Hand-over after today's visit. The customer rents out small machine tools and feed units and wants its own AC servo motor for the feed axes, 5,000 a year. A unit meets a new workshop every few weeks: coolant mist, chips, knocks, and air from 0 to 40 °C. This is a premium product. A failure on hire costs them more than the motor, but they will compare prices.

**Output**
- 2 Nm at standstill, 1.4 Nm at 6,000 rpm and 7.7 Nm peak, from a 600 V DC link.
- With the power off it must hold 2 Nm. 24 V is available for release.
- After a power cut it must know its position over at least 500 turns, without a homing run. Their inverter supplies 5 V and reads 2,048 sine periods a turn plus a serial value.

**Fit**
- Flange FF75: 60 j6 spigot, four 6 mm holes on a 75 mm circle.
- Shaft height 36 mm; nothing may reach lower.
- Shaft end 14 k6 x 30 mm. Some machines couple to it directly and use the full peak torque.
- The others use a T2.5 belt, up to 10 mm wide, on 30 teeth. Its centre runs 23 mm ahead of the flange face. Deliver with the pulley fitted, but removable.
- Existing cables end in M23 plugs, one 6-pin for power and one 17-pin for signals. They must plug in from the rear.
- At most 350 mm long with the shaft, 85 mm wide, 90 mm above the shaft axis, and 6 kg.

**Loads and life**
- 300 N across the shaft at the belt and 100 N along it, for 20,000 hours at 6,000 rpm.
- IP65.

**Service**
- Their depot changes pulleys, shaft seals and position sensors itself. None of these jobs may disturb the motor's bearings.

**Design reasoning**

**What the brief comes down to**

The belt's pitch diameter is 30 x 2.5 / π = 23.9 mm. Rated torque therefore pulls 1.4 / 0.0119 = 117 N, and peak torque pulls 645 N. The 300 N limit is reached at 3.6 Nm, less whatever the belt's pretension uses. Peak torque belongs to the directly coupled machines.

Shaft height 36 fixes a 72 mm square body. Torque has to come from length.

**Decisions**

1. **The stator iron is the outer wall.** The alternative is a stack inside an aluminium sleeve.
   - With about 0.9 T peak in the air gap, a pole carries 0.573 T x 29 x 80 mm = 1.33 mWb. Half of that returns behind the slots.
   - The full 72 mm square leaves 8.5 mm there. A 3.5 mm sleeve would leave 5 mm and 1.66 T, and would add a joint in the heat's way out.
   - The price is a steel skin that depends on its paint.

2. **Four poles, 24 slots, 148 turns a phase.**
   - At 6,000 rpm this runs at 200 Hz. Eight poles would run at 400 Hz, with four times the eddy loss per kilogram in the same 0.5 mm sheet.
   - The winding gives an estimated 49 V per 1,000 rpm, so 294 V at top speed. A 600 V link can supply 600 / √2 = 424 V.
   - Standstill torque at 2.6 A is √3 x 49 x 2.6 / 105 = 2.1 Nm.

3. **Surface magnets under a glass bandage.**
   - Sixteen magnets of 8 g sit in four rings, each turned by a quarter of a slot pitch against cogging.
   - At 6,000 rpm a ring loads its bandage with 0.032 kg x 628² x 0.0163 m / 2π = 33 N, about 5 MPa.
   - The rotor is 36 mm in a 37 mm bore.

4. **Two 6202 bearings, located at the rear.**
   - A 15 mm bore is the smallest standard one that passes the 14 mm shaft end.
   - The bearings stand 189 mm apart and the belt runs 43.5 mm ahead of the front one, which carries 300 x 232.5 / 189 = 370 N. The wave spring adds 100 N along the shaft, which makes an equivalent 0.56 x 370 + 2.0 x 100 = 407 N. A 6202 rated 7.65 kN would last (7,650 / 407)³ million turns, or 18,400 hours. The order therefore names one rated 8.06 kN, which lasts (8,060 / 407)³ million turns, or 21,600 hours.
   - The rear bearing takes 70 N across and 200 N along, including the 100 N wave spring. That is equivalent to 0.56 x 70 + 1.7 x 200, about 380 N.
   - Locating at the front would put some 85 mm of aluminium between bearing and brake. Over 80 K it outgrows the shaft by 0.075 mm, and the brake's gap is only 0.2 mm.

5. **A separate rear shield.** One rear casting would save a joint, but it would close round the brake before its gap could be gauged. The shield carries bearing and brake field, so the gap is set in the open. The rear housing then has free access for four M4 tie screws. At 3 kN each, friction in the joints holds 12 kN x 0.13 x 38 mm, about 60 Nm.

6. **Brake ahead of the rear bearing.** A bought permanent-magnet brake, 46 mm across, is rated 2 Nm and releases on 24 V. Its armature hangs on a leaf spring, so it has no play in rotation.

7. **Encoder on a taper with a sprung support.** Bolted rigidly to the shield, its own bearing would become a third support of the shaft. A 0.3 mm spring sheet stops the body turning and gives sideways. The encoder counts 4,096 turns.

8. **A face seal outside the bearing.** A radial lip needs a wetted shaft, and this one is dry. A gamma ring turns with a collar on the shaft and runs on a stainless ring. It comes off forwards once the pulley is removed.

9. **Connectors on a pedestal.** On the end wall, 40 mm receptacles would use the whole 350 mm and tie the cover to the cables. Two angled M23 receptacles on top face rearward and reach 77 mm above the axis.

10. **Pulley with its teeth outboard.** The belt's position puts the teeth at the shaft's tip and the 30 mm hub next to the motor. The fit lies under the teeth. An estimated 3 kN presses it on, and 3,000 N x 7 mm holds 21 Nm. A set screw backs it up. Two millimetres behind the hub let a puller in.

**Making, at 5,000 a year**

- *Flange shield, both housings, rear shield, cover:* die-cast aluminium A380 with draft; the housings' corners are cored. Seats are turned and joint faces machined.
- *Stator and rotor sheets:* stamped M400-50A, phosphated and bonded. The stator's registers are ground true to its bore.
- *Shaft:* C45, turned, milled and ground.
- *Collar, seal track, brass end plates:* turned from bar. The end plates are drilled to balance the rotor.
- *Pulley:* sintered, because a hob cannot run out against the hub.
- *Lead guard:* moulded PPS-GF40.
- *Torque support, rating plate:* stamped. *Cover gasket:* die-cut FKM. *Tie screws:* cold-headed.
- *Bought:* bearings, brake, encoder, connectors, magnets, seals, slot papers, wire and fasteners.

**Leads**

Phase and sensor leads pass the brake in two separate stiff ducts of the lead guard, each ending in a keyed socket. The brake carries a third socket. The rear shield slides over them, so no lead is threaded through its floor. Plugs join them to the ready-wired connectors. Earth has its own lug and screw. No lead flexes in use.

**Assembly**

1. Bond and wind the stator, fit the lead guard, impregnate, and glue in the sockets. Add both housings, the tie screws and the flange shield with its seal track and wave spring.
2. Build core, magnets and bandage on the shaft. Add the brake hub and balance.
3. Press on front bearing and collar. Fit the rear shield with its bearing and brake field, gauge the gap and lock the hub.
4. Back the shaft's rear end on a post and slide the stator over from the front. The 35 mm bearing passes the 37 mm bore.
5. Screw on the rear shield. Press on seal and pulley against the same post, so no press force crosses the balls.
6. Fit connectors, plugs and earth, then encoder, cover and gasket. Test, paint, and rivet on the plate.

**Service**

Pulley and seal come off from the front. A screw in the shaft's M5 centre thread draws new ones on, so the bearings' balls take no press force. The encoder comes out after four cover screws, its plug, two support screws and one M5 screw, and must be realigned to the rotor. Before the M5 screw comes out, a forcing screw frees the taper against its head. The bearings stay in place.

**Check against the brief**

- *2 Nm and 1.4 Nm at 6,000 rpm:* to be tested. The winding is estimated at 90 K above the air, so 130 °C in 40 °C air, with class F wire.
- *7.7 Nm peak:* to be tested at the bare shaft. Missed through the belt: the inverter must limit torque to under 3.6 Nm there.
- *Holding 2 Nm:* missed. The brake is rated 2 Nm, with nothing to spare. If it slips on an upright axis, the tool head can drop on someone's hands. The brake must be rated 1.3 x 2 = 2.6 Nm with the motor hot, as is usual for hanging loads. Still to be worked out with its maker is whether one fits between the lead ducts, which leave hardly more than the present 46 mm. In length the motor may grow by 350 - 310 = 40 mm.
- *Position over 500 turns; 5 V, 2,048 periods:* met, 4,096 turns.
- *FF75 flange, 14 k6 shaft end, M23 plugs, belt position:* met, with a 60 j6 spigot, four 6 mm holes on 75 mm, a 30 mm shaft end, and 6 and 17 pins facing rearward. The full teeth run from 17 to 29 mm ahead of the flange.
- *Shaft height 36:* missed. The bare body is drawn exactly 36 mm below the axis, and its paint comes on top. The undersides of stack and castings must be drawn in by the coat and their own tolerance.
- *Length, width, height:* met with 310 of 350 mm, 73.6 of 85 mm over the plate's rivets, and 77 of 90 mm.
- *6 kg:* met on paper. The planned mass is 4.9 kg and a sum of the pieces comes nearer 5.3 kg. To be weighed.
- *20,000 hours:* not yet shown. Calculation gives 21,600 hours at the front bearing under the full 300 N and the wave spring's nominal 100 N, but the spring may reach only 105 N. At 58 N/mm, 0.09 mm less room uses that up. The 8.06 kN rating that this takes narrows the choice of makes. With a 7.65 kN bearing the belt may pull only about 280 N. A wave spring 10 N too strong would bring even the better bearing down to (8,060 / 427)³ million turns, or 18,700 hours, so the spring's force must be checked, and a softer spring or closer limits on its room worked out. Grease life is to be tested.
- *IP65:* to be tested.
- *Depot service:* met for the pulley, as its puller grips in the 2 mm gap and bears on the shaft's end. To be tested for the seal: only 1 mm is free round its case, and levering it out against the flange would load the bearings. Before its first seal or encoder change the depot gets a puller that screws into the old case, stops short of the stainless ring behind it and bears on the shaft's end. To be tested for the encoder too: its 1:10 taper holds itself, and releasing it must not pull on the rear bearing. Its hollow shaft therefore has an M10 x 1 forcing thread. A forcing screw, supplied with the puller, pushes the encoder off against the M5 screw, slackened by one turn but still in the motor's shaft.
- *Price:* not costed. Quotes for 5,000 a year must come in before release.

**Weak spots**

- Chipped paint lets the stack's steel edges rust, which matters on hire. This stays open: a primer and paint that stand knocks and coolant must be chosen and tested.
- The encoder's taper loads the thin shaft end to an estimated 250 MPa at 5 Nm on its screw, so the depot needs a torque wrench.
- The work is turned over several times in assembly, to keep press forces off the bearings' balls.

I haven't yet put the stronger brake or the drawn-in undersides into the model below. Both hold up the release.

design.py (build123d, millimetres) builds the pieces and their assembly, and ends with product, the parts list, where each made piece names the folder of its shop programs. Its other words: bodies: what moves as one, the first standing still; joins: how the copies of a body hold; joints: a tree, each at 0 in the pose drawn; cables: drawn only; order: each copy with the way it comes from, and how far; show: about six seconds of the product at work; stands: false if it is held, hung or bolted down; mounted: what a wall, door or bench holds; in_place: wound, tied or threaded where it sits; carries: the load of its use; yearly: how many are made in a year; spec: the ratings, loads, sizes and flows of such a product; drives: what moves each axis; tolerances: datums, sizes and fits that matter, by piece. Part 1 of 3:

FILE: design.py
"""AC servo motor of shaft height 36: four poles, 2 N m, 6000 rpm, with holding brake, absolute encoder and pulley.

Each piece has z along the shaft toward the rear and y up. A name that ends in _AT is a distance behind the flange face.
"""

from functools import cache
from math import atan2, cos, degrees, radians, sin, sqrt, tan

from build123d import *


# Frame
SIDE, CORNER_D, CORNER_R, CORNER_CHAMFER = 72, 92, 2, 1
HALF = SIDE / 2
SHIELD_L, FRONT_L, STACK_L, REAR_L, PEDESTAL_L, BODY_L = 19, 32, 82, 51, 46, 280
FRONT_AT = SHIELD_L
STACK_AT = FRONT_AT + FRONT_L
REAR_AT = STACK_AT + STACK_L
PEDESTAL_AT = REAR_AT + REAR_L
GASKET_AT = PEDESTAL_AT + PEDESTAL_L
GASKET_T, GASKET_GAP = 0.5, 0.4  # flat gaskets, free and squeezed
COVER_AT = GASKET_AT + GASKET_GAP

# Castings and fits
STOCK = 0.5
DRAFT_LONG, DRAFT, DRAFT_SHORT, DRAFT_POCKET = 0.7, 1.3, 2, 3
LEAD_IN, PILOT_PLAY, PRESS, BEARING_FIT = 0.4, 0.05, 0.03, 0.01
PITCH = {2.5: 0.45, 3: 0.5, 4: 0.7, 5: 0.8}
CLEARANCE = {2.5: 2.7, 3: 3.4, 4: 4.5, 5: 5.3}
DRILL_POINT = 140
RING_CORD, RING_ROOM_W, RING_ROOM_H = 1, 1.3, 0.8  # O-rings at both shields and both ends of the stack
DOWEL_D, DOWEL_L, DOWEL_IN, DOWEL_HOLE_D = 3, 6, 3.5, 2.99  # captive between two blind holes

# Flange shield: IEC 60072 flange FF75 with a 60 j6 spigot
FLANGE_T, SPIGOT_D, SPIGOT_H, MOUNT_PCD, MOUNT_D, MOUTH_CHAMFER = 7, 60, 2.5, 75, 6, 0.3
SPIGOT_LIMITS = [-0.007, 0.012]  # ISO 286 j6
RECESS_D, RECESS_DEPTH, PAD_D, PAD_ANGLE = 54.8, 6, 52.8, 48
BOSS_D, BOSS_AT, SEAL_ROOM_D = 43.5, 3, 39
NECK_CENTRE, NECK_R, FLANGE_BLEND, LUG_BLEND, SHIELD_PARTING = 54.5, 22, 1, 3, 6.3
SHIELD_SCREW_PCD, SHIELD_SCREW_ANGLE, NOTCH_W, NOTCH_DEPTH = 69, 22.5, 8.4, 4.3
FRONT_PILOT_D, FRONT_PILOT_L, SHIELD_CORE_D, SHIELD_CORE_L = 57, 3, 3.4, 12.5
FRONT_HUB_D, FRONT_HUB_L, HOLLOW_D, HOLLOW_AT = 42, 27, 54, 9.5

# Front and rear housings
LUG_Z, LUG_EDGE_R, FRONT_PARTING, REAR_PARTING = 21, 1.5, 25, 2
TIE_PCD, TIE_L, TIE_POCKET_W = 80, 120, 11.2
TIE_THREAD_L, TIE_SHANK_D = 14, 3.55  # the shank stays at the diameter that the thread is rolled from
TIE_SEAT_Z = FRONT_AT + LUG_Z + TIE_L - REAR_AT
NUT_AF, NUT_T, NUT_POCKET_AF = 7, 3.2, 7.5
FRONT_ROOM_D, FRONT_ROOM_Z, REAR_ROOM_D = 58.6, 6, 63.2
CORNER_ROOM, TIE_FLOOR_T = (17.5, 32.4), 4
LOBE_X, LOBE_Y, LOBE_CORE_D, REAR_LOBE_Z = 30.7, 19.6, 5, 43  # cored holes beside each corner
REGISTER_D, REGISTER_L, REGISTER_DEPTH, REGISTER_PLAY = 64, 2.5, 2.8, 0.04
STACK_PIN_D, STACK_PIN_L, STACK_PIN_OUT = 5, 45, 4  # two spring pins earth the insulated sheets and clock both housings
REAR_PILOT_D, REAR_PILOT_BORE, REAR_PILOT_L = 62, 60, 2.5
PLATE_H, PLATE_W, PLATE_T, PLATE_Z, RIVET_SPAN = 52, 26, 0.5, 15.5, 44
RIVET_D, RIVET_L, RIVET_HEAD_D, RIVET_HEAD_H = 2, 3, 3.7, 1.3

# Rear shield with pedestal
PEDESTAL_TOP, PEDESTAL_TOP_W, PEDESTAL_EAVE = 43.5, 58, 37.5
SLOPE_L, SLOPE_FOOT, PEDESTAL_EDGE_R = 10.5, 36, 1.3
FLOOR_T, CAVITY_W, CAVITY_TOP, CAVITY_BOTTOM = 4.5, 66.4, 38.8, -33.6
REAR_HUB_D, REAR_HUB_L, REAR_HUB_MOUTH, REAR_SHOULDER_D = 41.6, 34, 36.6, 30
RIB_X, RIB_Y, EARTH_RIB_Y, RIB_W = 29.5, 12, 21, 6.4
ROOF_RIB_Y, ROOF_BAY_W, ROOF_BAY_TOP_W = 37, 14, 9  # ribs keep the holes of the connector screws blind
JOINT_SCREW_X, JOINT_SCREW_Y = 19, 29

# Lead ways: winding and sensor each have a stiff duct with a socket at its end, and the brake carries a socket of its own.
# The rear shield slides over them, so no lead is threaded through it or lies on metal.
DUCT_R, DUCT_WALL, DUCT_DRAFT, WINDOW_PLAY = 26.5, 0.85, 0.5, 0.3
WAY_PITCH, SOCKET_T, SOCKET_EDGE_R, SOCKET_PLAY = 3, 3.8, 1.3, 0.15
SOCKET_IN, SOCKET_OUT, SOCKET_RIM, NOSE_L, GRIP_L = 8, 2, 0.5, 6, 9
PHASE_WAY, SENSOR_WAY, BRAKE_WAY = (130, 3, 1.5), (70, 2, 1.5), (165, 2, -1.5)  # angle, poles, place of the key
DUCTS = [PHASE_WAY, SENSOR_WAY]
WINDOWS = [*DUCTS, BRAKE_WAY]
SOCKET_AT = PEDESTAL_AT + FLOOR_T + 1.5

# Encoder cover
COVER_L, COVER_FLANGE_T, COVER_INSET, COVER_WALL, COVER_EDGE_R = BODY_L - COVER_AT, 4, 0.5, 2.2, 1.5
COVER_MID = (PEDESTAL_TOP - HALF) / 2
COVER_SCREW_X, COVER_SCREW_Y = 31.2, 29.5
FLUTE_X, FLUTE_Y, FLUTE_R = 25.5, 24.5, 5.5

# Connectors: angled M23 x 1 receptacles on the usual 25 mm flange with a 19.8 mm screw square
CONNECTOR_X, CONNECTOR_Z, CONNECTOR_HOLE_D = 14.5, 27.5, 18
BASE_W, BASE_T, BASE_SCREWS, COLUMN_W, COLUMN_FLAT, COLUMN_FLUTE_R = 25, 2.6, 19.8, 22, 11.5, 9
BASE_Y = PEDESTAL_TOP + GASKET_GAP
CONNECTOR_H, BARREL_Y, BARREL_D, BARREL_L, BARREL_BORE = 33, 20.5, 25, 40, 19
BARREL_NECK_D, BARREL_Z, NECK_WAY_W, NECK_WAY_H, DRIVER_ROOM_D = 21, 13.2, 12, 16, 5.6
INSERT_Z, INSERT_L, PIN_L, POWER_PIN_PCD = 17, 12, 8, 10

# Stator. The sheets are insulated by phosphate and take a bonding varnish as they are stacked on an expanding mandrel that is keyed
# into two slots. The stack is made up to length rather than to a count, and baked under pressure.
# On that mandrel both registers are ground true to the bore, and their shoulders to STACK_L within 0.05.
SHEET_T, STACK_CHAMFER = 0.5, 7.7
STATOR_BORE, SLOTS, POLES = 37, 24, 4
SLOT_MOUTH, SLOT_TOP, SLOT_BOTTOM, SLOT_R, TOOTH_W = 1.6, 19.3, 27.5, 1, 2.5
# Aramid paper lines and closes the slots, parts the phases and sleeves both heads
PAPER_T, LINER_OUT, WEDGE_LAP, SLEEVE_OUT = 0.25, 3, 2.5, 2
HEAD_BORE, HEAD_D, HEAD_NECK, HEAD_TIER, HEAD_L = 40.4, 55.4, 4, 11, 18
SLOT_PITCH = 360 / SLOTS
IRON_AT, IRON_L = STACK_AT - REGISTER_L, STACK_L + 2 * REGISTER_L
LINER_L, SLEEVE_BORE = IRON_L + 2 * LINER_OUT, HEAD_D + 0.04
SLEEVE_D = SLEEVE_BORE + 2 * PAPER_T
GUARD_AT, GUARD_D, GUARD_WALL, GUARD_PILOT_L, LEAD_ROOM = IRON_AT + IRON_L + HEAD_L, 61, 1.2, 3, 6

# Rotor
HOT_PRESS = 0.02  # what the brass end plates outgrow their seat by when hot
CORE_D, CORE_L, CORE_SEAT_D, CORE_PLAY = 30, 80, 20 + HOT_PRESS, 0.06
ROTOR_D, BANDAGE_T, MAGNET_RINGS, MAGNET_ANGLE, END_PLATE_T = 36, 0.35, 4, 75, 4
MAGNET_RIB_W, MAGNET_RIB_H = 3.8, 0.8
# The finished rotor is balanced in two planes to G 2.5 by drilling its end plates; the holes differ from rotor to rotor
BALANCE_R, BALANCE_D, BALANCE_DEPTH, BALANCE_ANGLES = 14, 3, 2, (90, 270)
MAGNET_D, MAGNET_L = ROTOR_D - 2 * BANDAGE_T, CORE_L / MAGNET_RINGS
MAGNET_SKEWS = [(k - (MAGNET_RINGS - 1) / 2) * SLOT_PITCH / MAGNET_RINGS for k in range(MAGNET_RINGS)]
CORE_AT = STACK_AT + (STACK_L - CORE_L) / 2

# Two bearings 6202 as bore, outside, width; circlips as groove diameter, free edge, thickness
BEARING, REAR_BEARING_AT = (15, 35, 11), 204
REAR_SEAT_LIMITS = [-BEARING_FIT, 0.016 - BEARING_FIT]  # ISO 286 H6 on the locating bearing's own diameter
BORE_CLIP, SHAFT_CLIP, CLIP_PLAY = (37, 30.2, 1.5), (14.3, 18.2, 1), 0.1
# Gamma ring as bore, outside, fitted width: a plated cup that turns with the shaft, with an axial lip that may run dry
SEAL, SEAL_AT, SEAL_EDGE_R = (20, 37, 4), 2, 1.2
SEAL_CASE_L, SEAL_CASE_T, SEAL_LIP_D, SEAL_BITE = 3, 0.6, 30, 0.15
TRACK_BORE, TRACK_T, TRACK_PRESS = 22, 5.5, 0.06  # the ring that the lip runs on
# Split, with three waves: 58 N/mm, so 100 N and 1130 MPa as fitted
WAVE_D, WAVE_BORE, WAVE_T, WAVE_ROOM, WAVE_FREE, WAVE_BITE, WAVE_GAP = 34.6, 27.8, 0.46, 2, 3.7, 0.3, 6
TRACK_AT = SEAL_AT + SEAL[2]
FRONT_CLIP_AT = TRACK_AT + TRACK_T
WAVE_AT = FRONT_CLIP_AT + BORE_CLIP[2]
FRONT_BEARING_AT = WAVE_AT + WAVE_ROOM
REAR_SEAT_Z = REAR_BEARING_AT - PEDESTAL_AT
SHAFT_CLIP_AT = REAR_BEARING_AT + BEARING[2]

# Brake, drawn released. Its hub slides on a key, and two set screws lock it where a feeler gauge gives BRAKE_GAP.
BRAKE_D, BRAKE_L, BRAKE_GAP, BRAKE_PCD, BRAKE_PILOT_D, BRAKE_PILOT_L = 46, 32, 0.2, 51, 37.5, 1.5
BRAKE_HUB_D, BRAKE_HUB_L, LEAF_T, ARMATURE_D, ARMATURE_T, BRAKE_SEAT_D = 28, 10.5, 0.3, 45, 3, 19
HUB_PLAY, HUB_SCREW_Z, HUB_SCREW_L, HUB_SCREW_ANGLES = 0.02, 3.7, 5, (210, 330)
BRAKE_BORE, BRAKE_BACK_T, BRAKE_LUG_W, COIL_BORE, COIL_D = 20, 4, 7, 27, 42
BRAKE_MAGNET_BORE, BRAKE_MAGNET_T, BYPASS_GAP, BYPASS_L = 36, 2, 0.5, 2.5
BRAKE_AT = PEDESTAL_AT - BRAKE_L
FIELD_L = BRAKE_L - BRAKE_HUB_L - LEAF_T - ARMATURE_T - BRAKE_GAP
FIELD_AT = PEDESTAL_AT - FIELD_L

# Encoder with the usual 9.25 mm 1:10 taper shaft
ENCODER_D, ENCODER_L, ENCODER_PAD_H, ENCODER_PCD = 56, 42, 1, 44
TAPER_D, TAPER_L, TAPER, ENCODER_SCREW_AT = 9.25, 10, 0.1, 252
# A screw in this fine thread pushes the taper off against the M5 screw's head; start and end are distances behind that head's seat
FORCING_D, FORCING_PITCH, FORCING_START, FORCING_END = 10, 1, 4, 12
SUPPORT_T, SUPPORT_L, SUPPORT_W, SUPPORT_BORE, SUPPORT_EAR_W = 0.3, 53, 38, 20, 6
SUPPORT_LEG_W, SUPPORT_SLOT_W, SUPPORT_CORNER = 1.2, 2, 4.5
SUPPORT_HOLE_D = 3.6  # ISO 273 coarse for M3, so that the support floats on the shield until it is screwed down
SOCKET_Z, SOCKET_FLOOR, PLUG_W, PLUG_T, PLUG_H = 34, 26, 14, 5, 10
ENCODER_AT = GASKET_AT + SUPPORT_T + ENCODER_PAD_H

# Shaft: end 14 k6 x 30 to DIN 748 with a centre thread DIN 332 M5
END_D, END_L, CENTRE_D, CENTRE_THREAD_L = 14, 30, 7.8, 12.5
END_FIT, END_LIMITS = 0.006, [-0.005, 0.006]  # the middle of ISO 286 k6, and its limits from there
SHAFT_END_AT, FRONT_STEP_D, SHOULDER_D, SHOULDER_L, REAR_STEP_D, RELIEF_D = 222, 20, 24, 3, 19.8, 18.8
TAPER_DEPTH, ENCODER_THREAD_L = TAPER_L + 1, 22
# Parallel keys DIN 6885 A as width, height, length, depth in the shaft
CORE_KEY, HUB_KEY, KEY_ROOM = (6, 4, 70, 2.5), (5, 5, 10, 3), 0.15
CORE_KEY_AT, HUB_KEY_AT = CORE_AT + CORE_L / 2, BRAKE_AT + BRAKE_HUB_L / 2
CORE_KEY_Y, HUB_KEY_Y = CORE_SEAT_D / 2 - CORE_KEY[3], BRAKE_SEAT_D / 2 - HUB_KEY[3]
CORE_SEAT_AT, CORE_SEAT_END = CORE_AT - END_PLATE_T, CORE_AT + CORE_L + END_PLATE_T + 1

# Pulley for a T2.5 belt, ISO 17396
TEETH, TEETH_D, TEETH_L, TEETH_CHAMFER = 30, 23.35, 13, 1
GROOVE_W, GROOVE_DEPTH, GROOVE_FLANK, GROOVE_R, TIP_R = 1.83, 1, 25, 0.2, 0.3
TEETH_ROOT_D = TEETH_D - 2 * GROOVE_DEPTH
PULLEY_HUB_D, SET_SCREW_AT, SET_SCREW_ANGLE, SET_SCREW_L = 30, -9.3, 122, 6
# Tight under the teeth only, a sliding guide in the hub: 3 kN presses it on (6 at the top of k6), and it holds 20 N m besides the set screw
PULLEY_PRESS, PULLEY_PLAY = 0.015, 0.04
# The collar lies against the front bearing's inner ring and is the shoulder for pulley and seal; a puller grips in the gap between those two
COLLAR_D, COLLAR_PRESS, END_STEP_AT = 21, 0.03, 0.5


def polar(r, angle):
    return r * cos(radians(angle)), r * sin(radians(angle))


def turned(points, angle):
    """Points (x, y) or corners (x, y, radius), turned about the axis."""
    c, s = polar(1, angle)
    return [(x * c - y * s, x * s + y * c, *r) for x, y, *r in points]


def bolt_circle(pcd, count, start):
    return [polar(pcd / 2, start + 360 * k / count) for k in range(count)]


def corners(x, y, middle=(0, 0)):
    return [(middle[0] + i * x, middle[1] + j * y) for i, j in ((1, 1), (-1, 1), (-1, -1), (1, -1))]


def lean(length, angle):
    return length * tan(radians(angle))


# Hole patterns
MOUNT_HOLES = bolt_circle(MOUNT_PCD, 4, 45)
TIE_HOLES = bolt_circle(TIE_PCD, 4, 45)
SHIELD_HOLES = bolt_circle(SHIELD_SCREW_PCD, 4, SHIELD_SCREW_ANGLE)
JOINT_HOLES = corners(JOINT_SCREW_X, JOINT_SCREW_Y)
LOBE_CORES = corners(LOBE_X, LOBE_Y) + corners(LOBE_Y, LOBE_X)
STACK_PIN = LOBE_CORES[-1]
COVER_HOLES = corners(COVER_SCREW_X, COVER_SCREW_Y, (0, COVER_MID))
BRAKE_LUG_ANGLE = 100
BRAKE_HOLES = bolt_circle(BRAKE_PCD, 3, BRAKE_LUG_ANGLE)
SUPPORT_HOLES = [(RIB_X, RIB_Y), (-RIB_X, -RIB_Y)]
SUPPORT_ANGLE = degrees(atan2(RIB_Y, RIB_X))
ENCODER_HOLES = bolt_circle(ENCODER_PCD, 2, SUPPORT_ANGLE + 90)
EARTH_HOLE = (-RIB_X, EARTH_RIB_Y)
SHIELD_CORES = bolt_circle(65, 4, 7.5) + bolt_circle(65, 4, -7.5) + bolt_circle(66, 4, -SHIELD_SCREW_ANGLE)
FRONT_DOWEL, REAR_DOWEL = SHIELD_CORES[0], polar(34.6, 22)
CONNECTOR_HOLES = [p for side in (1, -1) for p in corners(BASE_SCREWS / 2, BASE_SCREWS / 2, (side * CONNECTOR_X, CONNECTOR_Z))]
THREAD_L = {2.5: 4, 3: 6.5, 4: 12}  # depth that each tap goes to
PLATE_SEAT = Pos(-HALF + lean(PLATE_Z - REAR_PARTING, DRAFT_LONG), 0, PLATE_Z) * Rot(0, DRAFT_LONG - 90, 0)


# Sketches and cutters that several pieces share
def half_section(points, rounds=None):
    """The section through (radius, z) points, to revolve; rounds gives the radius at a point's index."""
    with BuildSketch(Plane.XZ) as sketch:
        with BuildLine():
            Polyline(*points, close=True)
        make_face()
        for index, radius in (rounds or {}).items():
            fillet(sketch.vertices().sort_by_distance((*points[index], 0))[0], radius)
    return sketch.sketch


def ring_section(bore, outside, start, end, radius=0):
    points = [(bore / 2, start), (outside / 2, start), (outside / 2, end), (bore / 2, end)]
    return half_section(points, dict.fromkeys(range(4), radius) if radius else None)


def to_axis(contour):
    """The section between a turned contour and the axis."""
    return half_section([(0, contour[0][1]), *contour, (0, contour[-1][1])])


def to_outside(contour):
    """The section of all that lies outside a turned contour."""
    return half_section([(SIDE, contour[0][1]), *contour, (SIDE, contour[-1][1])])


def ring(bore, outside, length):
    with BuildPart() as part:
        revolve(ring_section(bore, outside, 0, length), Axis.Z)
    return part.part


def drafted(sketch, start, end, angle):
    """A prism that has the sketch's outline at the height start, and narrows toward end."""
    base = Plane((0, 0, start), z_dir=(0, 0, end - start))
    with BuildPart() as prism:
        extrude(Pos(0, 0, start) * sketch, abs(end - start), dir=base.z_dir)
        draft(prism.faces().filter_by(Plane.XY, reverse=True), base, angle)
    return prism.part


def drilled(d, depth):
    """A blind hole from the origin along -z, with the drill's point."""
    with BuildPart() as hole:
        revolve(half_section([(0, 0), (d / 2, 0), (d / 2, -depth), (0, -depth - lean(d / 2, 90 - DRILL_POINT / 2))]), Axis.Z)
    return hole.part


def cored(d, depth, angle=DRAFT_SHORT):
    """A cast blind hole from the origin along -z, with its draft."""
    with BuildPart() as hole:
        revolve(half_section([(0, 0), (d / 2, 0), (d / 2 - lean(depth, angle), -depth), (0, -depth)], {2: 0.8}), Axis.Z)
    return hole.part


def pocket(sketch, start, end, angle):
    """A drafted pocket with a rounded floor."""
    with BuildPart() as room:
        add(drafted(sketch, start, end, angle))
        fillet(edges_at(room, end), 0.8)
    return room.part


def tap_drill(size, depth):
    """Diameter and depth of the hole under a thread."""
    return size - PITCH[size], depth + 3 * PITCH[size]


def tapped(size, depth=None):
    depth = depth or THREAD_L[size]
    with BuildPart() as hole:
        add(drilled(*tap_drill(size, depth)))
        Cylinder(size / 2, depth, align=(Align.CENTER, Align.CENTER, Align.MAX))
    return hole.part


def facing_front(points, z=0):
    return [Location((x, y, z), (180, 0, 0)) for x, y in points]


def facing_rear(points, z):
    return [Pos(x, y, z) for x, y in points]


def circles(points, d):
    with BuildSketch() as sketch:
        with Locations(*points):
            Circle(d / 2)
    return sketch.sketch


def edges_at(part, z):
    return part.edges().filter_by(lambda e: all(abs((e @ t).Z - z) < 1e-4 for t in (0, 0.5, 1)))


def from_axis(edge):
    return sqrt((edge @ 0.5).X ** 2 + (edge @ 0.5).Y ** 2)


def frame_outline():
    with BuildSketch() as sketch:
        Rectangle(SIDE, SIDE)
        Circle(CORNER_D / 2, mode=Mode.INTERSECT)
        fillet(sketch.vertices(), CORNER_R)
    return sketch.sketch


def neck_scallop(length, angle, blend):
    """The hollow corner that clears a mounting screw, rising along z from its blended floor."""
    points = [(0, 0), (NECK_R, 0), (NECK_R + lean(length, angle), length), (0, length)]
    with BuildPart() as scallop:
        revolve(half_section(points, {1: blend}), Axis.Z)
    return scallop.part


def corner_room():
    """The cored corner round a tie screw; it lies outside the O-ring, walled off from the bore."""
    near, far = CORNER_ROOM
    return rounded([(far, near, 1.6), (far, far, 5.5), (near, far, 1.6)])


def scallop_edges(part, low, high):
    """The edges along which the four scallops meet the flats and corners, between two heights."""
    centres = [Vector(*p) for p in bolt_circle(2 * NECK_CENTRE, 4, 45)]

    def on_skin(p):
        return max(abs(p.X), abs(p.Y)) > HALF - 1 or Vector(p.X, p.Y).length > CORNER_D / 2 - 1

    def in_scallop(p):
        return low - 1e-4 <= p.Z <= high + 1e-4 and min((Vector(p.X, p.Y) - c).length for c in centres) < NECK_R + 1

    return part.edges().filter_by(lambda e: all(on_skin(e @ t) and in_scallop(e @ t) for t in (0, 0.5, 1)))


def pedestal_outline(rise=0):
    """The section of rear shield and cover flange; rise carries its chamfers on upward."""
    top = PEDESTAL_TOP_W / 2 - rise * (HALF - PEDESTAL_TOP_W / 2) / (PEDESTAL_TOP - PEDESTAL_EAVE)
    foot = sqrt((CORNER_D / 2) ** 2 - HALF**2)
    right = [(foot, -HALF), (HALF, -foot), (HALF, PEDESTAL_EAVE), (top, PEDESTAL_TOP + rise)]
    return [(x, y, CORNER_R) for x, y in right + [(-x, y) for x, y in reversed(right)]]


def fluted_outline(width, bottom, top, inset, edge_r):
    """A rectangle less the four corners in which the cover screws lie, as corners (x, y, radius)."""
    x, low, high = FLUTE_X - inset, COVER_MID - FLUTE_Y + inset, COVER_MID + FLUTE_Y - inset
    right = [(x, bottom, edge_r), (x, low, FLUTE_R + inset), (width / 2, low, edge_r),
             (width / 2, high, edge_r), (x, high, FLUTE_R + inset), (x, top, edge_r)]
    return right + [(-x, y, r) for x, y, r in reversed(right)]


def rounded(outline):
    """A sketch from corners (x, y) or (x, y, radius)."""
    with BuildSketch() as sketch:
        Polygon(*[p[:2] for p in outline], align=None)
        for x, y, radius in (p for p in outline if len(p) == 3):
            fillet(sketch.vertices().sort_by_distance((x, y, 0))[0], radius)
    return sketch.sketch


def seal_room(pilot_d, face, way):
    """The counterbore for an O-ring at the mouth of a pilot bore; way points into the piece."""
    r, floor = pilot_d / 2, face + way * RING_ROOM_H
    return [(r + RING_ROOM_W, face - way), (r + RING_ROOM_W, floor), (r + 0.3, floor), (r, floor + way * 0.3)]


def register_bore(face, way):
    """The seat of a housing on the round end of the stack, with its O-ring; way points into the piece."""
    return [*seal_room(REGISTER_D, face, way), (REGISTER_D / 2, face + way * REGISTER_DEPTH)]


def pilot(d, face, end):
    """A spigot from its chamfered end to the face that it stands on."""
    way = 1 if face > end else -1
    return [(d / 2 - LEAD_IN, end), (d / 2, end + way * LEAD_IN), (d / 2, face)]


def corner_chamfer(face, way):
    """The turned edge where the four corners meet a face; way points into the piece."""
    start = CORNER_D / 2 - CORNER_CHAMFER
    return [(start - 0.5, face - way * 0.5), (start + 1.5, face + way * 1.5)]


def mouth_chamfer(d):
    """The countersink of a hole that runs from the origin along -z."""
    with BuildPart() as cone:
        revolve(half_section([(0, 0), (d / 2 + MOUTH_CHAMFER, 0), (0, -d / 2 - MOUTH_CHAMFER)]), Axis.Z)
    return cone.part


# Flange shield
SEAT_R = (BEARING[1] + BEARING_FIT) / 2
SHIELD_SPIGOT = pilot(SPIGOT_D, 0, -SPIGOT_H)
SHIELD_PILOT = pilot(FRONT_PILOT_D - PILOT_PLAY, SHIELD_L, SHIELD_L + FRONT_PILOT_L)
SHIELD_BORE = [(SEAL_ROOM_D / 2, BOSS_AT - 1), (SEAL_ROOM_D / 2, TRACK_AT), (SEAT_R + LEAD_IN, TRACK_AT),
               (SEAT_R, TRACK_AT + LEAD_IN), (SEAT_R, FRONT_HUB_L + 1)]
SHIELD_MOUTH = [(SEAT_R + LEAD_IN + 1, FRONT_HUB_L + 1), (SEAT_R, FRONT_HUB_L - LEAD_IN)]


@cache
def cast_flange_shield():
    nose, joint, end = -SPIGOT_H - STOCK, SHIELD_L + STOCK, SHIELD_L + FRONT_PILOT_L
    spigot_r, pilot_r, core_r = SPIGOT_D / 2 + STOCK, FRONT_PILOT_D / 2 + STOCK, SEAT_R - 2 * STOCK
    with BuildPart() as casting:
        add(drafted(frame_outline(), SHIELD_PARTING, -STOCK, DRAFT_SHORT))
        add(drafted(frame_outline(), SHIELD_PARTING, joint, DRAFT))
        with Locations((0, 0, FLANGE_T)), PolarLocations(NECK_CENTRE, 4, 45):
            add(neck_scallop(SHIELD_L, DRAFT, FLANGE_BLEND), mode=Mode.SUBTRACT)
        fillet(scallop_edges(casting, FLANGE_T, joint), 0.6)
        revolve(to_axis([(spigot_r, nose), (spigot_r + 0.2, 0)]), Axis.Z)
        revolve(to_axis([(pilot_r + 0.2, SHIELD_L), (pilot_r, end)]), Axis.Z)
        # Recess with three chucking pads, and the seal's boss in it
        with BuildSketch(mode=Mode.PRIVATE) as recess:
            Circle(RECESS_D / 2)
            with PolarLocations(0, 3, 90):
                Polygon((0, 0), polar(SIDE, -PAD_ANGLE / 2), polar(SIDE, PAD_ANGLE / 2), align=None, mode=Mode.SUBTRACT)
            Circle(PAD_D / 2)
        add(drafted(recess.sketch, nose, RECESS_DEPTH, DRAFT_POCKET), mode=Mode.SUBTRACT)
        revolve(to_axis([(BOSS_D / 2, BOSS_AT), (BOSS_D / 2 + 0.3, RECESS_DEPTH)]), Axis.Z)
        fillet(edges_at(casting, RECESS_DEPTH).filter_by(lambda e: from_axis(e) < BOSS_D / 2 + 1), 1)
        # Hollow back with the bearing hub
        hub_r, hollow_r = FRONT_HUB_D / 2, HOLLOW_D / 2
        revolve(to_axis([(hub_r + 1, end), (hub_r + 1, FRONT_HUB_L)]), Axis.Z)
        taper = lean(FRONT_HUB_L - HOLLOW_AT, DRAFT_SHORT)
        hollow = [(hub_r, FRONT_HUB_L), (hub_r + taper, HOLLOW_AT), (hollow_r - taper, HOLLOW_AT), (hollow_r, FRONT_HUB_L)]
        revolve(half_section(hollow, {1: 1.5, 2: 1.5}), Axis.Z, mode=Mode.SUBTRACT)
        revolve(to_axis([(core_r + 0.4, 0), (core_r, FLANGE_T), (core_r + 0.7, FRONT_HUB_L)]), Axis.Z, mode=Mode.SUBTRACT)
        # Notches for the screw heads, open to the flange's edges
        with BuildSketch(Plane.XY.offset(nose)):
            with PolarLocations(0, 4):
                x, y = SHIELD_HOLES[0]
                SlotCenterPoint((x + NOTCH_W, y), (x, y), NOTCH_W)
        extrude(amount=NOTCH_DEPTH - nose, taper=DRAFT_POCKET, mode=Mode.SUBTRACT)
        # Cored holes keep the neck's wall even; one of them takes the dowel
        with Locations(facing_rear(SHIELD_HOLES + SHIELD_CORES, joint)):
            add(cored(SHIELD_CORE_D, SHIELD_CORE_L), mode=Mode.SUBTRACT)
    return casting.part


def make_flange_shield():
    with BuildPart() as shield:
        add(cast_flange_shield())
        split(bisect_by=Plane.XY.offset(-SPIGOT_H))
        for cut in (to_outside(SHIELD_SPIGOT), to_outside(corner_chamfer(0, 1)), to_outside(SHIELD_PILOT), to_axis(SHIELD_BORE), to_axis(SHIELD_MOUTH)):
            revolve(cut, Axis.Z, mode=Mode.SUBTRACT)
        revolve(ring_section(0, BORE_CLIP[0], FRONT_CLIP_AT, WAVE_AT + CLIP_PLAY), Axis.Z, mode=Mode.SUBTRACT)
        extrude(circles(MOUNT_HOLES, MOUNT_D), SHIELD_L, mode=Mode.SUBTRACT)
        with Locations(facing_front(MOUNT_HOLES)):
            add(mouth_chamfer(MOUNT_D), mode=Mode.SUBTRACT)
        extrude(circles(SHIELD_HOLES, CLEARANCE[4]), SHIELD_L, mode=Mode.SUBTRACT)
    return shield.part


# Front housing
FRONT_BORE = [*register_bore(FRONT_L, -1), (FRONT_PILOT_D / 2, FRONT_L - REGISTER_DEPTH), (FRONT_PILOT_D / 2, 0)]


@cache
def cast_front_housing():
    end, seat_r, room_r = FRONT_L + STOCK, FRONT_PILOT_D / 2 - STOCK, FRONT_ROOM_D / 2
    with BuildPart() as casting:
        add(drafted(frame_outline(), FRONT_PARTING, -STOCK, DRAFT_LONG))
        add(drafted(frame_outline(), FRONT_PARTING, end, DRAFT_SHORT))
        with Locations(Location((0, 0, LUG_Z), (180, 0, 0))), PolarLocations(NECK_CENTRE, 4, 45):
            add(neck_scallop(FRONT_L, DRAFT_LONG, LUG_BLEND), mode=Mode.SUBTRACT)
        fillet(scallop_edges(casting, -STOCK, LUG_Z), LUG_EDGE_R)
        with BuildSketch(Plane.XY.offset(LUG_Z)):
            with PolarLocations(TIE_PCD / 2, 4, 45):
                RegularPolygon(NUT_POCKET_AF / 2, 6, major_radius=False, rotation=30)
        extrude(amount=NUT_T, taper=DRAFT_POCKET, mode=Mode.SUBTRACT)
        room = [(seat_r - 0.1, -STOCK), (seat_r + 0.1, FRONT_ROOM_Z - 1), (room_r, FRONT_ROOM_Z), (room_r + lean(end - FRONT_ROOM_Z, DRAFT_SHORT), end)]
        revolve(to_axis(room), Axis.Z, mode=Mode.SUBTRACT)
        with PolarLocations(0, 4):
            add(pocket(corner_room(), end, LUG_Z + NUT_T + TIE_FLOOR_T, DRAFT_POCKET), mode=Mode.SUBTRACT)
        with Locations(facing_rear(LOBE_CORES, end)):
            add(cored(LOBE_CORE_D, end - LUG_Z - NUT_T, DRAFT_POCKET), mode=Mode.SUBTRACT)
    return casting.part


def make_front_housing():
    with BuildPart() as housing:
        add(cast_front_housing())
        revolve(ring_section(0, 2 * SIDE, 0, FRONT_L), Axis.Z, mode=Mode.INTERSECT)
        for contour in (FRONT_BORE, seal_room(FRONT_PILOT_D, 0, 1)):
            revolve(to_axis(contour), Axis.Z, mode=Mode.SUBTRACT)
        revolve(to_outside(corner_chamfer(FRONT_L, -1)), Axis.Z, mode=Mode.SUBTRACT)
        extrude(circles(TIE_HOLES, CLEARANCE[4]), FRONT_L, mode=Mode.SUBTRACT)
        with Locations(facing_front(SHIELD_HOLES)):
            add(tapped(4), mode=Mode.SUBTRACT)
        with Locations(facing_rear([STACK_PIN], FRONT_L)):
            add(drilled(STACK_PIN_D, STACK_PIN_OUT + 1), mode=Mode.SUBTRACT)
        with Locations(facing_front([FRONT_DOWEL])):
            add(drilled(DOWEL_HOLE_D, DOWEL_IN + 1), mode=Mode.SUBTRACT)
    return housing.part


# Rear housing
REAR_BORE = [*register_bore(0, 1), (REAR_PILOT_D / 2, REGISTER_DEPTH), (REAR_PILOT_D / 2, REAR_L)]


@cache
def cast_rear_housing():
    end, room_r = REAR_L + STOCK, REAR_ROOM_D / 2
    with BuildPart() as casting:
        add(drafted(frame_outline(), REAR_PARTING, -STOCK, 2 * DRAFT_POCKET))
        add(drafted(frame_outline(), REAR_PARTING, end, DRAFT_LONG))
        # Pockets for the tie screws' heads, open to the corners
        with BuildSketch(mode=Mode.PRIVATE) as head_room:
            SlotCenterPoint((CORNER_D / 2, 0), (TIE_PCD / 2, 0), TIE_POCKET_W)
        with PolarLocations(0, 4, 45):
            add(pocket(head_room.sketch, end, TIE_SEAT_Z, DRAFT_SHORT), mode=Mode.SUBTRACT)
        # The room for winding head and brake; cored corners keep its wall even
        revolve(to_axis([(room_r, -STOCK), (room_r - lean(REAR_L, DRAFT), end)]), Axis.Z, mode=Mode.SUBTRACT)
        with PolarLocations(0, 4):
            add(pocket(corner_room(), -STOCK, TIE_SEAT_Z - TIE_FLOOR_T, DRAFT), mode=Mode.SUBTRACT)
        with Locations(facing_front(LOBE_CORES, -STOCK)):
            add(cored(LOBE_CORE_D, REAR_LOBE_Z + STOCK, DRAFT), mode=Mode.SUBTRACT)
    return casting.part


def make_rear_housing():
    with BuildPart() as housing:
        add(cast_rear_housing())
        revolve(ring_section(0, 2 * SIDE, 0, REAR_L), Axis.Z, mode=Mode.INTERSECT)
        for contour in (REAR_BORE, seal_room(REAR_PILOT_D, REAR_L, -1)):
            revolve(to_axis(contour), Axis.Z, mode=Mode.SUBTRACT)
        revolve(to_outside(corner_chamfer(0, 1)), Axis.Z, mode=Mode.SUBTRACT)
        extrude(circles(TIE_HOLES, CLEARANCE[4]), REAR_L, mode=Mode.SUBTRACT)
        with Locations(facing_rear(JOINT_HOLES, REAR_L)):
            add(tapped(3), mode=Mode.SUBTRACT)
        with Locations(facing_front([STACK_PIN])):
            add(drilled(STACK_PIN_D, STACK_PIN_OUT + 1), mode=Mode.SUBTRACT)
        with Locations(facing_rear([REAR_DOWEL], REAR_L)):
            add(drilled(DOWEL_HOLE_D, DOWEL_IN + 1), mode=Mode.SUBTRACT)
        with Locations(PLATE_SEAT), GridLocations(0, RIVET_SPAN, 1, 2):
            add(drilled(RIVET_D, RIVET_L), mode=Mode.SUBTRACT)
    return housing.part


# Rear shield
REAR_SEAT_END = REAR_SEAT_Z + BEARING[2]
PEDESTAL_PILOT = pilot(REAR_PILOT_D - PILOT_PLAY, 0, -REAR_PILOT_L)
PEDESTAL_BORE = [(REAR_PILOT_BORE / 2, -REAR_PILOT_L - 1), (REAR_PILOT_BORE / 2, 0), (BRAKE_PILOT_D / 2 + LEAD_IN, 0),
                 (BRAKE_PILOT_D / 2, LEAD_IN), (BRAKE_PILOT_D / 2, BRAKE_PILOT_L + 1), (REAR_HUB_MOUTH / 2, BRAKE_PILOT_L + 2),
                 (SEAT_R + LEAD_IN, REAR_SEAT_Z - 5), (SEAT_R, REAR_SEAT_Z - 4), (SEAT_R, REAR_SEAT_END),
                 (REAR_SHOULDER_D / 2, REAR_SEAT_END), (REAR_SHOULDER_D / 2, REAR_HUB_L + 1)]


def terminal_room():
    """The rear shield's room at its mouth, with ribs for the screws of cover, torque support, earth and connectors."""
    def rib(x, y):
        way = 1 if x > 0 else -1
        wall, tip, half = way * CAVITY_W / 2, x - way * RIB_W / 2, way * RIB_W / 2
        return [(wall, y - half, 2), (tip, y - half, 3), (tip, y + half, 3), (wall, y + half, 2)]

    x, reach, wall = COVER_SCREW_X - RIB_W / 2, COVER_SCREW_Y - RIB_W / 2, CAVITY_W / 2
    right = [(x, CAVITY_BOTTOM, 2), (x, COVER_MID - reach, 3), (wall, COVER_MID - reach, 2), (wall, COVER_MID + reach, 2), (x, COVER_MID + reach, 3), (x, ROOF_RIB_Y, 2),
             (CONNECTOR_X + ROOF_BAY_W / 2, ROOF_RIB_Y, 2), (CONNECTOR_X + ROOF_BAY_TOP_W / 2, CAVITY_TOP, 2),
             (CONNECTOR_X - ROOF_BAY_TOP_W / 2, CAVITY_TOP, 2), (CONNECTOR_X - ROOF_BAY_W / 2, ROOF_RIB_Y, 2)]
    room = right + [(-x, y, r) for x, y, r in reversed(right)]
    return [*room[:3], *rib(*SUPPORT_HOLES[0]), *room[3:-3], *rib(*EARTH_HOLE), *rib(*SUPPORT_HOLES[1]), *room[-3:]]


DUCT_GROWTH = SOCKET_PLAY + DUCT_WALL
WINDOW_GROWTH = DUCT_GROWTH + WINDOW_PLAY


def socket_size(poles, growth=0):
    """Thickness, width and corner radius of a lead socket, grown all round."""
    return SOCKET_T + 2 * growth, WAY_PITCH * poles + 0.6 + 2 * growth, SOCKET_EDGE_R + growth


def socket_outline(poles, growth=0):
    with BuildSketch() as sketch:
        RectangleRounded(*socket_size(poles, growth))
    return sketch.sketch


@cache
def cast_rear_shield():
    end, nose, hub_r = PEDESTAL_L + STOCK, -REAR_PILOT_L - STOCK, REAR_HUB_D / 2
    with BuildPart() as casting:
        add(drafted(rounded(pedestal_outline(rise=0.8)), end, -STOCK, DRAFT_LONG))
        rise = (PEDESTAL_TOP - SLOPE_FOOT) / SLOPE_L
        with BuildSketch(Plane.YZ):
            Polygon((SLOPE_FOOT - rise, -1), (SIDE, -1), (SLOPE_FOOT + 2 * rise * SLOPE_L, 2 * SLOPE_L), align=None)
        extrude(amount=SIDE, both=True, mode=Mode.SUBTRACT)
        front, slope = casting.faces().filter_by(lambda f: f.normal_at().Z < -0.5).sort_by(Axis.Z)
        fillet(set(front.edges()) ^ set(slope.edges()), PEDESTAL_EDGE_R)
        inner, outer = REAR_PILOT_BORE / 2 - STOCK, REAR_PILOT_D / 2 + STOCK
        revolve(half_section([(inner - 0.2, 0), (inner, nose), (outer, nose), (outer + 0.2, 0)]), Axis.Z)
        add(drafted(rounded(terminal_room()), end, FLOOR_T, DRAFT), mode=Mode.SUBTRACT)
        revolve(to_axis([(hub_r + lean(REAR_HUB_L, DRAFT), 0), (hub_r, REAR_HUB_L)]), Axis.Z)
        fillet(edges_at(casting, FLOOR_T), 0.8)
        core = [(REAR_HUB_MOUTH / 2 - 0.6, -STOCK), (SEAT_R - 0.7, REAR_SEAT_END - STOCK),
                (REAR_SHOULDER_D / 2 - 0.4, REAR_SEAT_END - STOCK), (REAR_SHOULDER_D / 2 - 0.6, REAR_HUB_L)]
        revolve(to_axis(core), Axis.Z, mode=Mode.SUBTRACT)
    return casting.part


def make_rear_shield():
    top = Plane((0, PEDESTAL_TOP, 0), x_dir=(1, 0, 0), z_dir=(0, 1, 0))
    with BuildPart() as shield:
        add(cast_rear_shield())
        split(bisect_by=Plane.XY.offset(-REAR_PILOT_L))
        split(bisect_by=Plane.XY.offset(PEDESTAL_L), keep=Keep.BOTTOM)
        split(bisect_by=top, keep=Keep.BOTTOM)
        for cut in (to_outside(PEDESTAL_PILOT), to_axis(PEDESTAL_BORE)):
            revolve(cut, Axis.Z, mode=Mode.SUBTRACT)
        revolve(ring_section(0, BORE_CLIP[0], REAR_SEAT_Z - BORE_CLIP[2] - CLIP_PLAY, REAR_SEAT_Z), Axis.Z, mode=Mode.SUBTRACT)
        with BuildSketch():
            for angle, poles, _ in WINDOWS:
                with PolarLocations(DUCT_R, 1, angle):
                    add(socket_outline(poles, WINDOW_GROWTH))
            add(circles(JOINT_HOLES + BRAKE_HOLES, CLEARANCE[3]))
        extrude(amount=FLOOR_T + 1, both=True, mode=Mode.SUBTRACT)
        with Locations(facing_front([REAR_DOWEL])):
            add(drilled(DOWEL_D + 0.1, DOWEL_IN), mode=Mode.SUBTRACT)
        with Locations(facing_rear([*COVER_HOLES, *SUPPORT_HOLES, EARTH_HOLE], PEDESTAL_L)):
            add(tapped(3), mode=Mode.SUBTRACT)
        with Locations(top):
            with Locations(*[(x, -z) for x, z in CONNECTOR_HOLES]):
                add(tapped(2.5), mode=Mode.SUBTRACT)
            with Locations((CONNECTOR_X, -CONNECTOR_Z), (-CONNECTOR_X, -CONNECTOR_Z)):
                Hole(CONNECTOR_HOLE_D / 2, PEDESTAL_TOP - ROOF_RIB_Y + 1)
    return shield.part


# Encoder cover
@cache
def cast_encoder_cover():
    def outline(inset, edge_r):
        side = COVER_INSET + inset
        return rounded(fluted_outline(SIDE - 2 * side, side - HALF, PEDESTAL_TOP - side, inset, edge_r))

    with BuildPart() as casting:
        extrude(Pos(0, 0, COVER_FLANGE_T) * outline(0, 2.8), COVER_L - COVER_FLANGE_T, taper=DRAFT)
        fillet(edges_at(casting, COVER_L), COVER_EDGE_R)
        extrude(Pos(0, 0, -STOCK) * rounded(pedestal_outline()), COVER_FLANGE_T + STOCK, taper=DRAFT_SHORT)
        extrude(Pos(0, 0, -STOCK) * outline(COVER_WALL, 2.1), COVER_L - COVER_WALL + STOCK, taper=DRAFT, mode=Mode.SUBTRACT)
        fillet(edges_at(casting, COVER_L - COVER_WALL), 0.8)
    return casting.part


def make_encoder_cover():
    with BuildPart() as cover:
        add(cast_encoder_cover())
        split(bisect_by=Plane.XY)
        extrude(circles(COVER_HOLES, CLEARANCE[3]), COVER_FLANGE_T, mode=Mode.SUBTRACT)
    return cover.part


GASKET_OPENING = fluted_outline(SIDE - 6.4, 3.2 - HALF, CAVITY_TOP, 1.2, 1)


def make_cover_gasket():
    with BuildPart() as gasket:
        with BuildSketch():
            add(rounded(pedestal_outline()))
            add(rounded(GASKET_OPENING), mode=Mode.SUBTRACT)
            add(circles(COVER_HOLES, CLEARANCE[3]), mode=Mode.SUBTRACT)
        extrude(amount=GASKET_T)
    return gasket.part


PLATE_OUTLINE = [(x, y, 0.5) for x, y in corners(PLATE_W / 2, PLATE_H / 2)]
PLATE_HOLES, PLATE_HOLE_D = [(0, RIVET_SPAN / 2), (0, -RIVET_SPAN / 2)], RIVET_D + 0.2


def make_rating_plate():
    with BuildPart() as plate:
        with BuildSketch():
            add(rounded(PLATE_OUTLINE))
            add(circles(PLATE_HOLES, PLATE_HOLE_D), mode=Mode.SUBTRACT)
        extrude(amount=PLATE_T)
    return plate.part


# Stator
def slot_half_width(x):
    """Half the width of a slot between teeth with parallel sides."""
    return lean(x, SLOT_PITCH / 2) - TOOTH_W / 2 / cos(radians(SLOT_PITCH / 2))


def slot_outline():
    side = [(STATOR_BORE / 2 - 1, SLOT_MOUTH / 2, 0.3), (SLOT_TOP, SLOT_MOUTH / 2),
            (SLOT_TOP, slot_half_width(SLOT_TOP)), (SLOT_BOTTOM, slot_half_width(SLOT_BOTTOM), SLOT_R)]
    return [(x, -y, *r) for x, y, *r in side] + side[::-1]


SLOT_ANGLES = [SLOT_PITCH * (k + 0.5) for k in range(SLOTS)]
STACK_FLAT = HALF - STACK_CHAMFER
STACK_OUTLINE = [(way * x, way * y, 1) for way in (1, -1) for x, y in ((HALF, -STACK_FLAT), (HALF, STACK_FLAT), (STACK_FLAT, HALF), (-STACK_FLAT, HALF))]


def bore_and_slots():
    with BuildSketch() as sketch:
        Circle(STATOR_BORE / 2)
        with PolarLocations(0, SLOTS, SLOT_ANGLES[0]):
            add(rounded(slot_outline()))
    return sketch.sketch


def make_stator_sheet():
    with BuildPart() as sheet:
        with BuildSketch():
            add(rounded(STACK_OUTLINE))
            add(bore_and_slots(), mode=Mode.SUBTRACT)
            add(circles(TIE_HOLES, CLEARANCE[4]), mode=Mode.SUBTRACT)
            add(circles([STACK_PIN], STACK_PIN_D), mode=Mode.SUBTRACT)
        extrude(amount=SHEET_T)
    return sheet.part


def make_register_sheet():
    with BuildPart() as sheet:
        with BuildSketch():
            Circle((REGISTER_D - REGISTER_PLAY) / 2)
            add(bore_and_slots(), mode=Mode.SUBTRACT)
        extrude(amount=SHEET_T)
    return sheet.part


def slot_room(inset, top):
    """The wound part of a slot, drawn in from its sides and bottom."""
    bottom, side = SLOT_BOTTOM - inset, inset / cos(radians(SLOT_PITCH / 2))
    near, far = slot_half_width(top) - side, slot_half_width(bottom) - side
    return rounded([(top, -near), (bottom, -far, SLOT_R - inset), (bottom, far, SLOT_R - inset), (top, near)])

def wedge_section():
    """A U that closes the slot's mouth, with legs that lap inside the liner."""
    def flank(x, layers):
        return x, slot_half_width(x) - layers * PAPER_T / cos(radians(SLOT_PITCH / 2))

    side = [flank(SLOT_TOP, 1), flank(SLOT_TOP + WEDGE_LAP, 1), flank(SLOT_TOP + WEDGE_LAP, 2), flank(SLOT_TOP + PAPER_T, 2)]
    return rounded([(x, -y) for x, y in side] + side[::-1])


def make_slot_liner():
    with BuildPart() as liner:
        with BuildSketch():
            add(slot_room(0, SLOT_TOP))
            add(slot_room(PAPER_T, SLOT_TOP - 1), mode=Mode.SUBTRACT)
        extrude(amount=LINER_L)
    return liner.part


def make_slot_wedge():
    with BuildPart() as wedge:
        extrude(wedge_section(), LINER_L, dir=(0, 0, 1))
    return wedge.part


HEAD_MIDDLE, HEAD_LOW, HEAD_HIGH = (HEAD_BORE + HEAD_D) / 2, HEAD_NECK + PAPER_T, HEAD_TIER + PAPER_T


def make_phase_winding():
    """One phase of the chain winding: eight slot sides, and heads that climb over the next phase."""
    pole, span = 360 / POLES, 58
    # Section, first angle and arc: the outer run, the crown, the inner run, and the two steps between them
    runs = [((HEAD_MIDDLE + PAPER_T, HEAD_D, HEAD_LOW, HEAD_TIER, 0.7), -14, span),
            ((HEAD_BORE, HEAD_D, HEAD_HIGH, HEAD_L, 1.5), 16, span),
            ((HEAD_BORE, HEAD_MIDDLE - PAPER_T, HEAD_LOW, HEAD_TIER, 0.7), 46, span),
            ((HEAD_MIDDLE + 2, HEAD_D - 3.4, HEAD_TIER, HEAD_HIGH, 0), 18, 24),
            ((HEAD_BORE + 3.4, HEAD_MIDDLE - 2, HEAD_TIER, HEAD_HIGH, 0), 48, 24)]
    with BuildPart() as head:
        for section, start, arc in runs:
            revolve(ring_section(*section).rotate(Axis.Z, start), Axis.Z, arc)
        for d, side in (((HEAD_MIDDLE + HEAD_D) / 2, 0), ((HEAD_MIDDLE + HEAD_BORE) / 2, pole)):
            with Locations((0, 0, HEAD_NECK)), PolarLocations(d / 2, 2, side - SLOT_PITCH / 2, 2 * SLOT_PITCH):
                Box(2, 2.2, PAPER_T, align=(Align.CENTER, Align.CENTER, Align.MIN))
    with BuildSketch() as copper:
        add(slot_room(PAPER_T, SLOT_TOP))
        add(wedge_section(), mode=Mode.SUBTRACT)
    with BuildPart() as phase:
        with BuildSketch(Plane.XY.offset(-HEAD_NECK)):
            with PolarLocations(0, POLES), PolarLocations(0, 2, -SLOT_PITCH / 2, 2 * SLOT_PITCH):
                add(copper.sketch)
        extrude(amount=IRON_L + 2 * HEAD_NECK)
        with PolarLocations(0, POLES // 2), Locations(Pos(0, 0, IRON_L), Rot(180, 0, 0)):
            add(head.part)
    return phase.part


def make_phase_paper():
    """Lies wherever two phases meet in a winding head."""
    inner, outer, wall = (HEAD_BORE, HEAD_MIDDLE), (HEAD_MIDDLE, HEAD_D), degrees(2 * PAPER_T / HEAD_MIDDLE)
    # Section, first angle and arc: under the runs, under the crowns, and across the ends of outer run, crown and inner run
    folds = [((*inner, HEAD_NECK, HEAD_LOW), -15, 30), ((*outer, HEAD_NECK, HEAD_LOW), 15, 30),
             ((*outer, HEAD_TIER, HEAD_HIGH), -15, 30), ((*inner, HEAD_TIER, HEAD_HIGH), 15, 30),
             ((*outer, HEAD_NECK, HEAD_HIGH), -15 - wall / 2, wall),
             ((HEAD_BORE, HEAD_D, HEAD_TIER, HEAD_L), 15 - wall / 2, wall),
             ((*inner, HEAD_NECK, HEAD_HIGH), 45 - wall / 2, wall)]
    with BuildPart() as paper:
        revolve(ring_section(HEAD_MIDDLE - PAPER_T, HEAD_MIDDLE + PAPER_T, HEAD_NECK, HEAD_HIGH), Axis.Z)
        for section, start, arc in folds:
            for coil in range(0, 360, 60):
                revolve(ring_section(*section).rotate(Axis.Z, start + coil), Axis.Z, arc)
    return paper.part


def make_head_sleeve():
    """Stands between a winding head and its housing, from the iron to beyond the copper."""
    return ring(SLEEVE_BORE, SLEEVE_D, HEAD_L + SLEEVE_OUT)


SENSOR_T, SENSOR_L, SENSOR_ARC = 2, 6, 12
SENSOR_AT, SENSOR_ANGLE = GUARD_AT - SENSOR_L - 2, SENSOR_WAY[0] - SENSOR_ARC / 2


def make_temperature_sensor():
    """Lies outside the head's sleeve, and has reinforced insulation of its own."""
    with BuildPart() as sensor:
        revolve(ring_section(SLEEVE_D, SLEEVE_D + 2 * SENSOR_T, 0, SENSOR_L), Axis.Z, SENSOR_ARC)
    return sensor.part


GUARD_PILOT_R, DUCT_END = HEAD_BORE / 2 - 0.1, SOCKET_AT - GUARD_AT


def make_lead_guard():
    """Sits on the rear winding head. The leads lie ahead of its plate, and pass the brake in its two ducts."""
    r, wall, top = GUARD_PILOT_R, GUARD_WALL, LEAD_ROOM + GUARD_WALL
    points = [(r - wall, wall), (r - wall - 0.1, -GUARD_PILOT_L), (r - 0.2, -GUARD_PILOT_L), (r, 0), (r + 2, 0), (r + 2.1, LEAD_ROOM),
              (GUARD_D / 2, LEAD_ROOM), (GUARD_D / 2, top), (r + 0.9, top), (r + 0.8, wall)]
    with BuildPart() as guard:
        revolve(half_section(points, {0: 0.8, 5: 0.5, 8: 1.2, 9: 0.4}), Axis.Z)
        for angle, poles, _ in DUCTS:
            with PolarLocations(DUCT_R, 1, angle):
                add(drafted(socket_outline(poles, DUCT_GROWTH + lean(DUCT_END - top, DUCT_DRAFT)), top, DUCT_END, DUCT_DRAFT))
        fillet(edges_at(guard, top).filter_by(lambda e: not e.is_closed), 0.4)
        chamfer(edges_at(guard, DUCT_END), 0.35)
        for angle, poles, _ in DUCTS:
            with PolarLocations(DUCT_R, 1, angle):
                add(drafted(socket_outline(poles, SOCKET_PLAY), DUCT_END, LEAD_ROOM - 1, DUCT_DRAFT), mode=Mode.SUBTRACT)
    return guard.part


def plug_nose(poles, key, growth=0):
    """The section of a lead plug's nose, with the notch that keys it."""
    with BuildSketch() as sketch:
        add(socket_outline(poles, growth - 0.6))
        with Locations((SOCKET_T / 2, key)):
            Rectangle(2.2 - 2 * growth, 0.8 - 2 * growth, mode=Mode.SUBTRACT)
    return sketch.sketch


def make_lead_socket(poles, key):
    with BuildPart() as socket:
        extrude(socket_outline(poles), -SOCKET_IN)
        extrude(socket_outline(poles, SOCKET_RIM), SOCKET_OUT)
        extrude(Pos(0, 0, SOCKET_OUT) * plug_nose(poles, key), -NOSE_L, mode=Mode.SUBTRACT)
    return socket.part


def make_lead_plug(poles, key):
    with BuildPart() as plug:
        extrude(plug_nose(poles, key, PRESS / 2), -NOSE_L)
        extrude(socket_outline(poles, SOCKET_RIM), GRIP_L)
    return plug.part


# Rotor
# Diameter, the station where it ends, and whether it is ground
JOURNAL_D = BEARING[0] + BEARING_FIT
SHAFT_STEPS = [(END_D + END_FIT, END_STEP_AT, True), (JOURNAL_D, FRONT_BEARING_AT + BEARING[2], True),
               (FRONT_STEP_D, CORE_SEAT_AT - SHOULDER_L, False), (SHOULDER_D, CORE_SEAT_AT, False), (CORE_SEAT_D, CORE_SEAT_END, True),
               (REAR_STEP_D, BRAKE_AT - 1.5, False), (BRAKE_SEAT_D - HUB_PLAY, BRAKE_AT + BRAKE_HUB_L + 1.5, True),
               (RELIEF_D, REAR_BEARING_AT, False), (JOURNAL_D, SHAFT_END_AT, True)]


def shaft_contour(grind=0):
    """(radius, station) from the front end to the rear one; grind is the stock left on the ground seats."""
    radii = [d / 2 + grind * ground for d, _, ground in SHAFT_STEPS]
    contour, start = [], -END_L
    for before, r, after, (_, end, _) in zip([0, *radii], radii, [*radii[1:], 0], SHAFT_STEPS):
        front, rear = (step if step < LEAD_IN else min(LEAD_IN, 0.4 * step) for step in (r - before, r - after))
        contour += [(r - front, start), (r, start + LEAD_IN)] if front > 0 else [(r, start)]
        contour += [(r, end - LEAD_IN), (r - rear, end)] if rear > 0 else [(r, end)]
        start = end
    return list(dict.fromkeys((round(r, 4), z) for r, z in contour))


CENTRE_CONE = [(CENTRE_D / 2, -END_L), (2, -END_L + lean(CENTRE_D / 2 - 2, 60))]
TAPER_BORE = [(TAPER_D / 2 + 0.25, SHAFT_END_AT), ((TAPER_D - 0.5 * TAPER) / 2, SHAFT_END_AT - 0.5),
              ((TAPER_D - TAPER * TAPER_DEPTH) / 2, SHAFT_END_AT - TAPER_DEPTH)]
# Width, distance of the floor from the axis, and the stations of both round ends' centres
CORE_KEYWAY, HUB_KEYWAY = [(width, floor, middle - (length - width) / 2, middle + (length - width) / 2)
                           for (width, _, length, _), floor, middle in ((CORE_KEY, CORE_KEY_Y, CORE_KEY_AT), (HUB_KEY, HUB_KEY_Y, HUB_KEY_AT))]


def make_shaft():
    with BuildPart() as shaft:
        revolve(to_axis(shaft_contour()), Axis.Z)
        revolve(ring_section(SHAFT_CLIP[0], SHOULDER_D, SHAFT_CLIP_AT, SHAFT_CLIP_AT + SHAFT_CLIP[2] + CLIP_PLAY), Axis.Z, mode=Mode.SUBTRACT)
        for contour in (CENTRE_CONE, TAPER_BORE):
            revolve(to_axis(contour), Axis.Z, mode=Mode.SUBTRACT)
        with Locations(facing_front([(0, 0)], -END_L)):
            add(tapped(5, CENTRE_THREAD_L), mode=Mode.SUBTRACT)
        with Locations((0, 0, SHAFT_END_AT)):
            add(tapped(5, ENCODER_THREAD_L), mode=Mode.SUBTRACT)
        # The core's two keys lie opposite each other, so that they balance
        for side, (width, floor, start, end) in ((1, CORE_KEYWAY), (-1, CORE_KEYWAY), (1, HUB_KEYWAY)):
            with BuildSketch(Plane((0, side * floor, (start + end) / 2), x_dir=(0, 0, 1), z_dir=(0, side, 0))):
                SlotCenterToCenter(end - start, width)
            extrude(amount=width, mode=Mode.SUBTRACT)
    return shaft.part


CORE_NOTCH_W, CORE_NOTCH_R = CORE_KEY[0] + CORE_PLAY, CORE_KEY_Y + CORE_KEY[1] + KEY_ROOM
# Each ring of magnets has its own packet of sheets. It takes its skew from the pair of notches that sits on the keys,
# and the two rear packets are turned over: each is given as its turn, and whether it lies face down.
PACKETS = [(skew - 90 * (k in (1, 2)), k >= 2) for k, skew in enumerate(MAGNET_SKEWS)]
CORE_NOTCH_ANGLES = [side - turn for turn, _ in PACKETS[:2] for side in (90, 270)]
MAGNET_RIB_ANGLES = [360 / POLES * (k + 0.5) for k in range(POLES)]
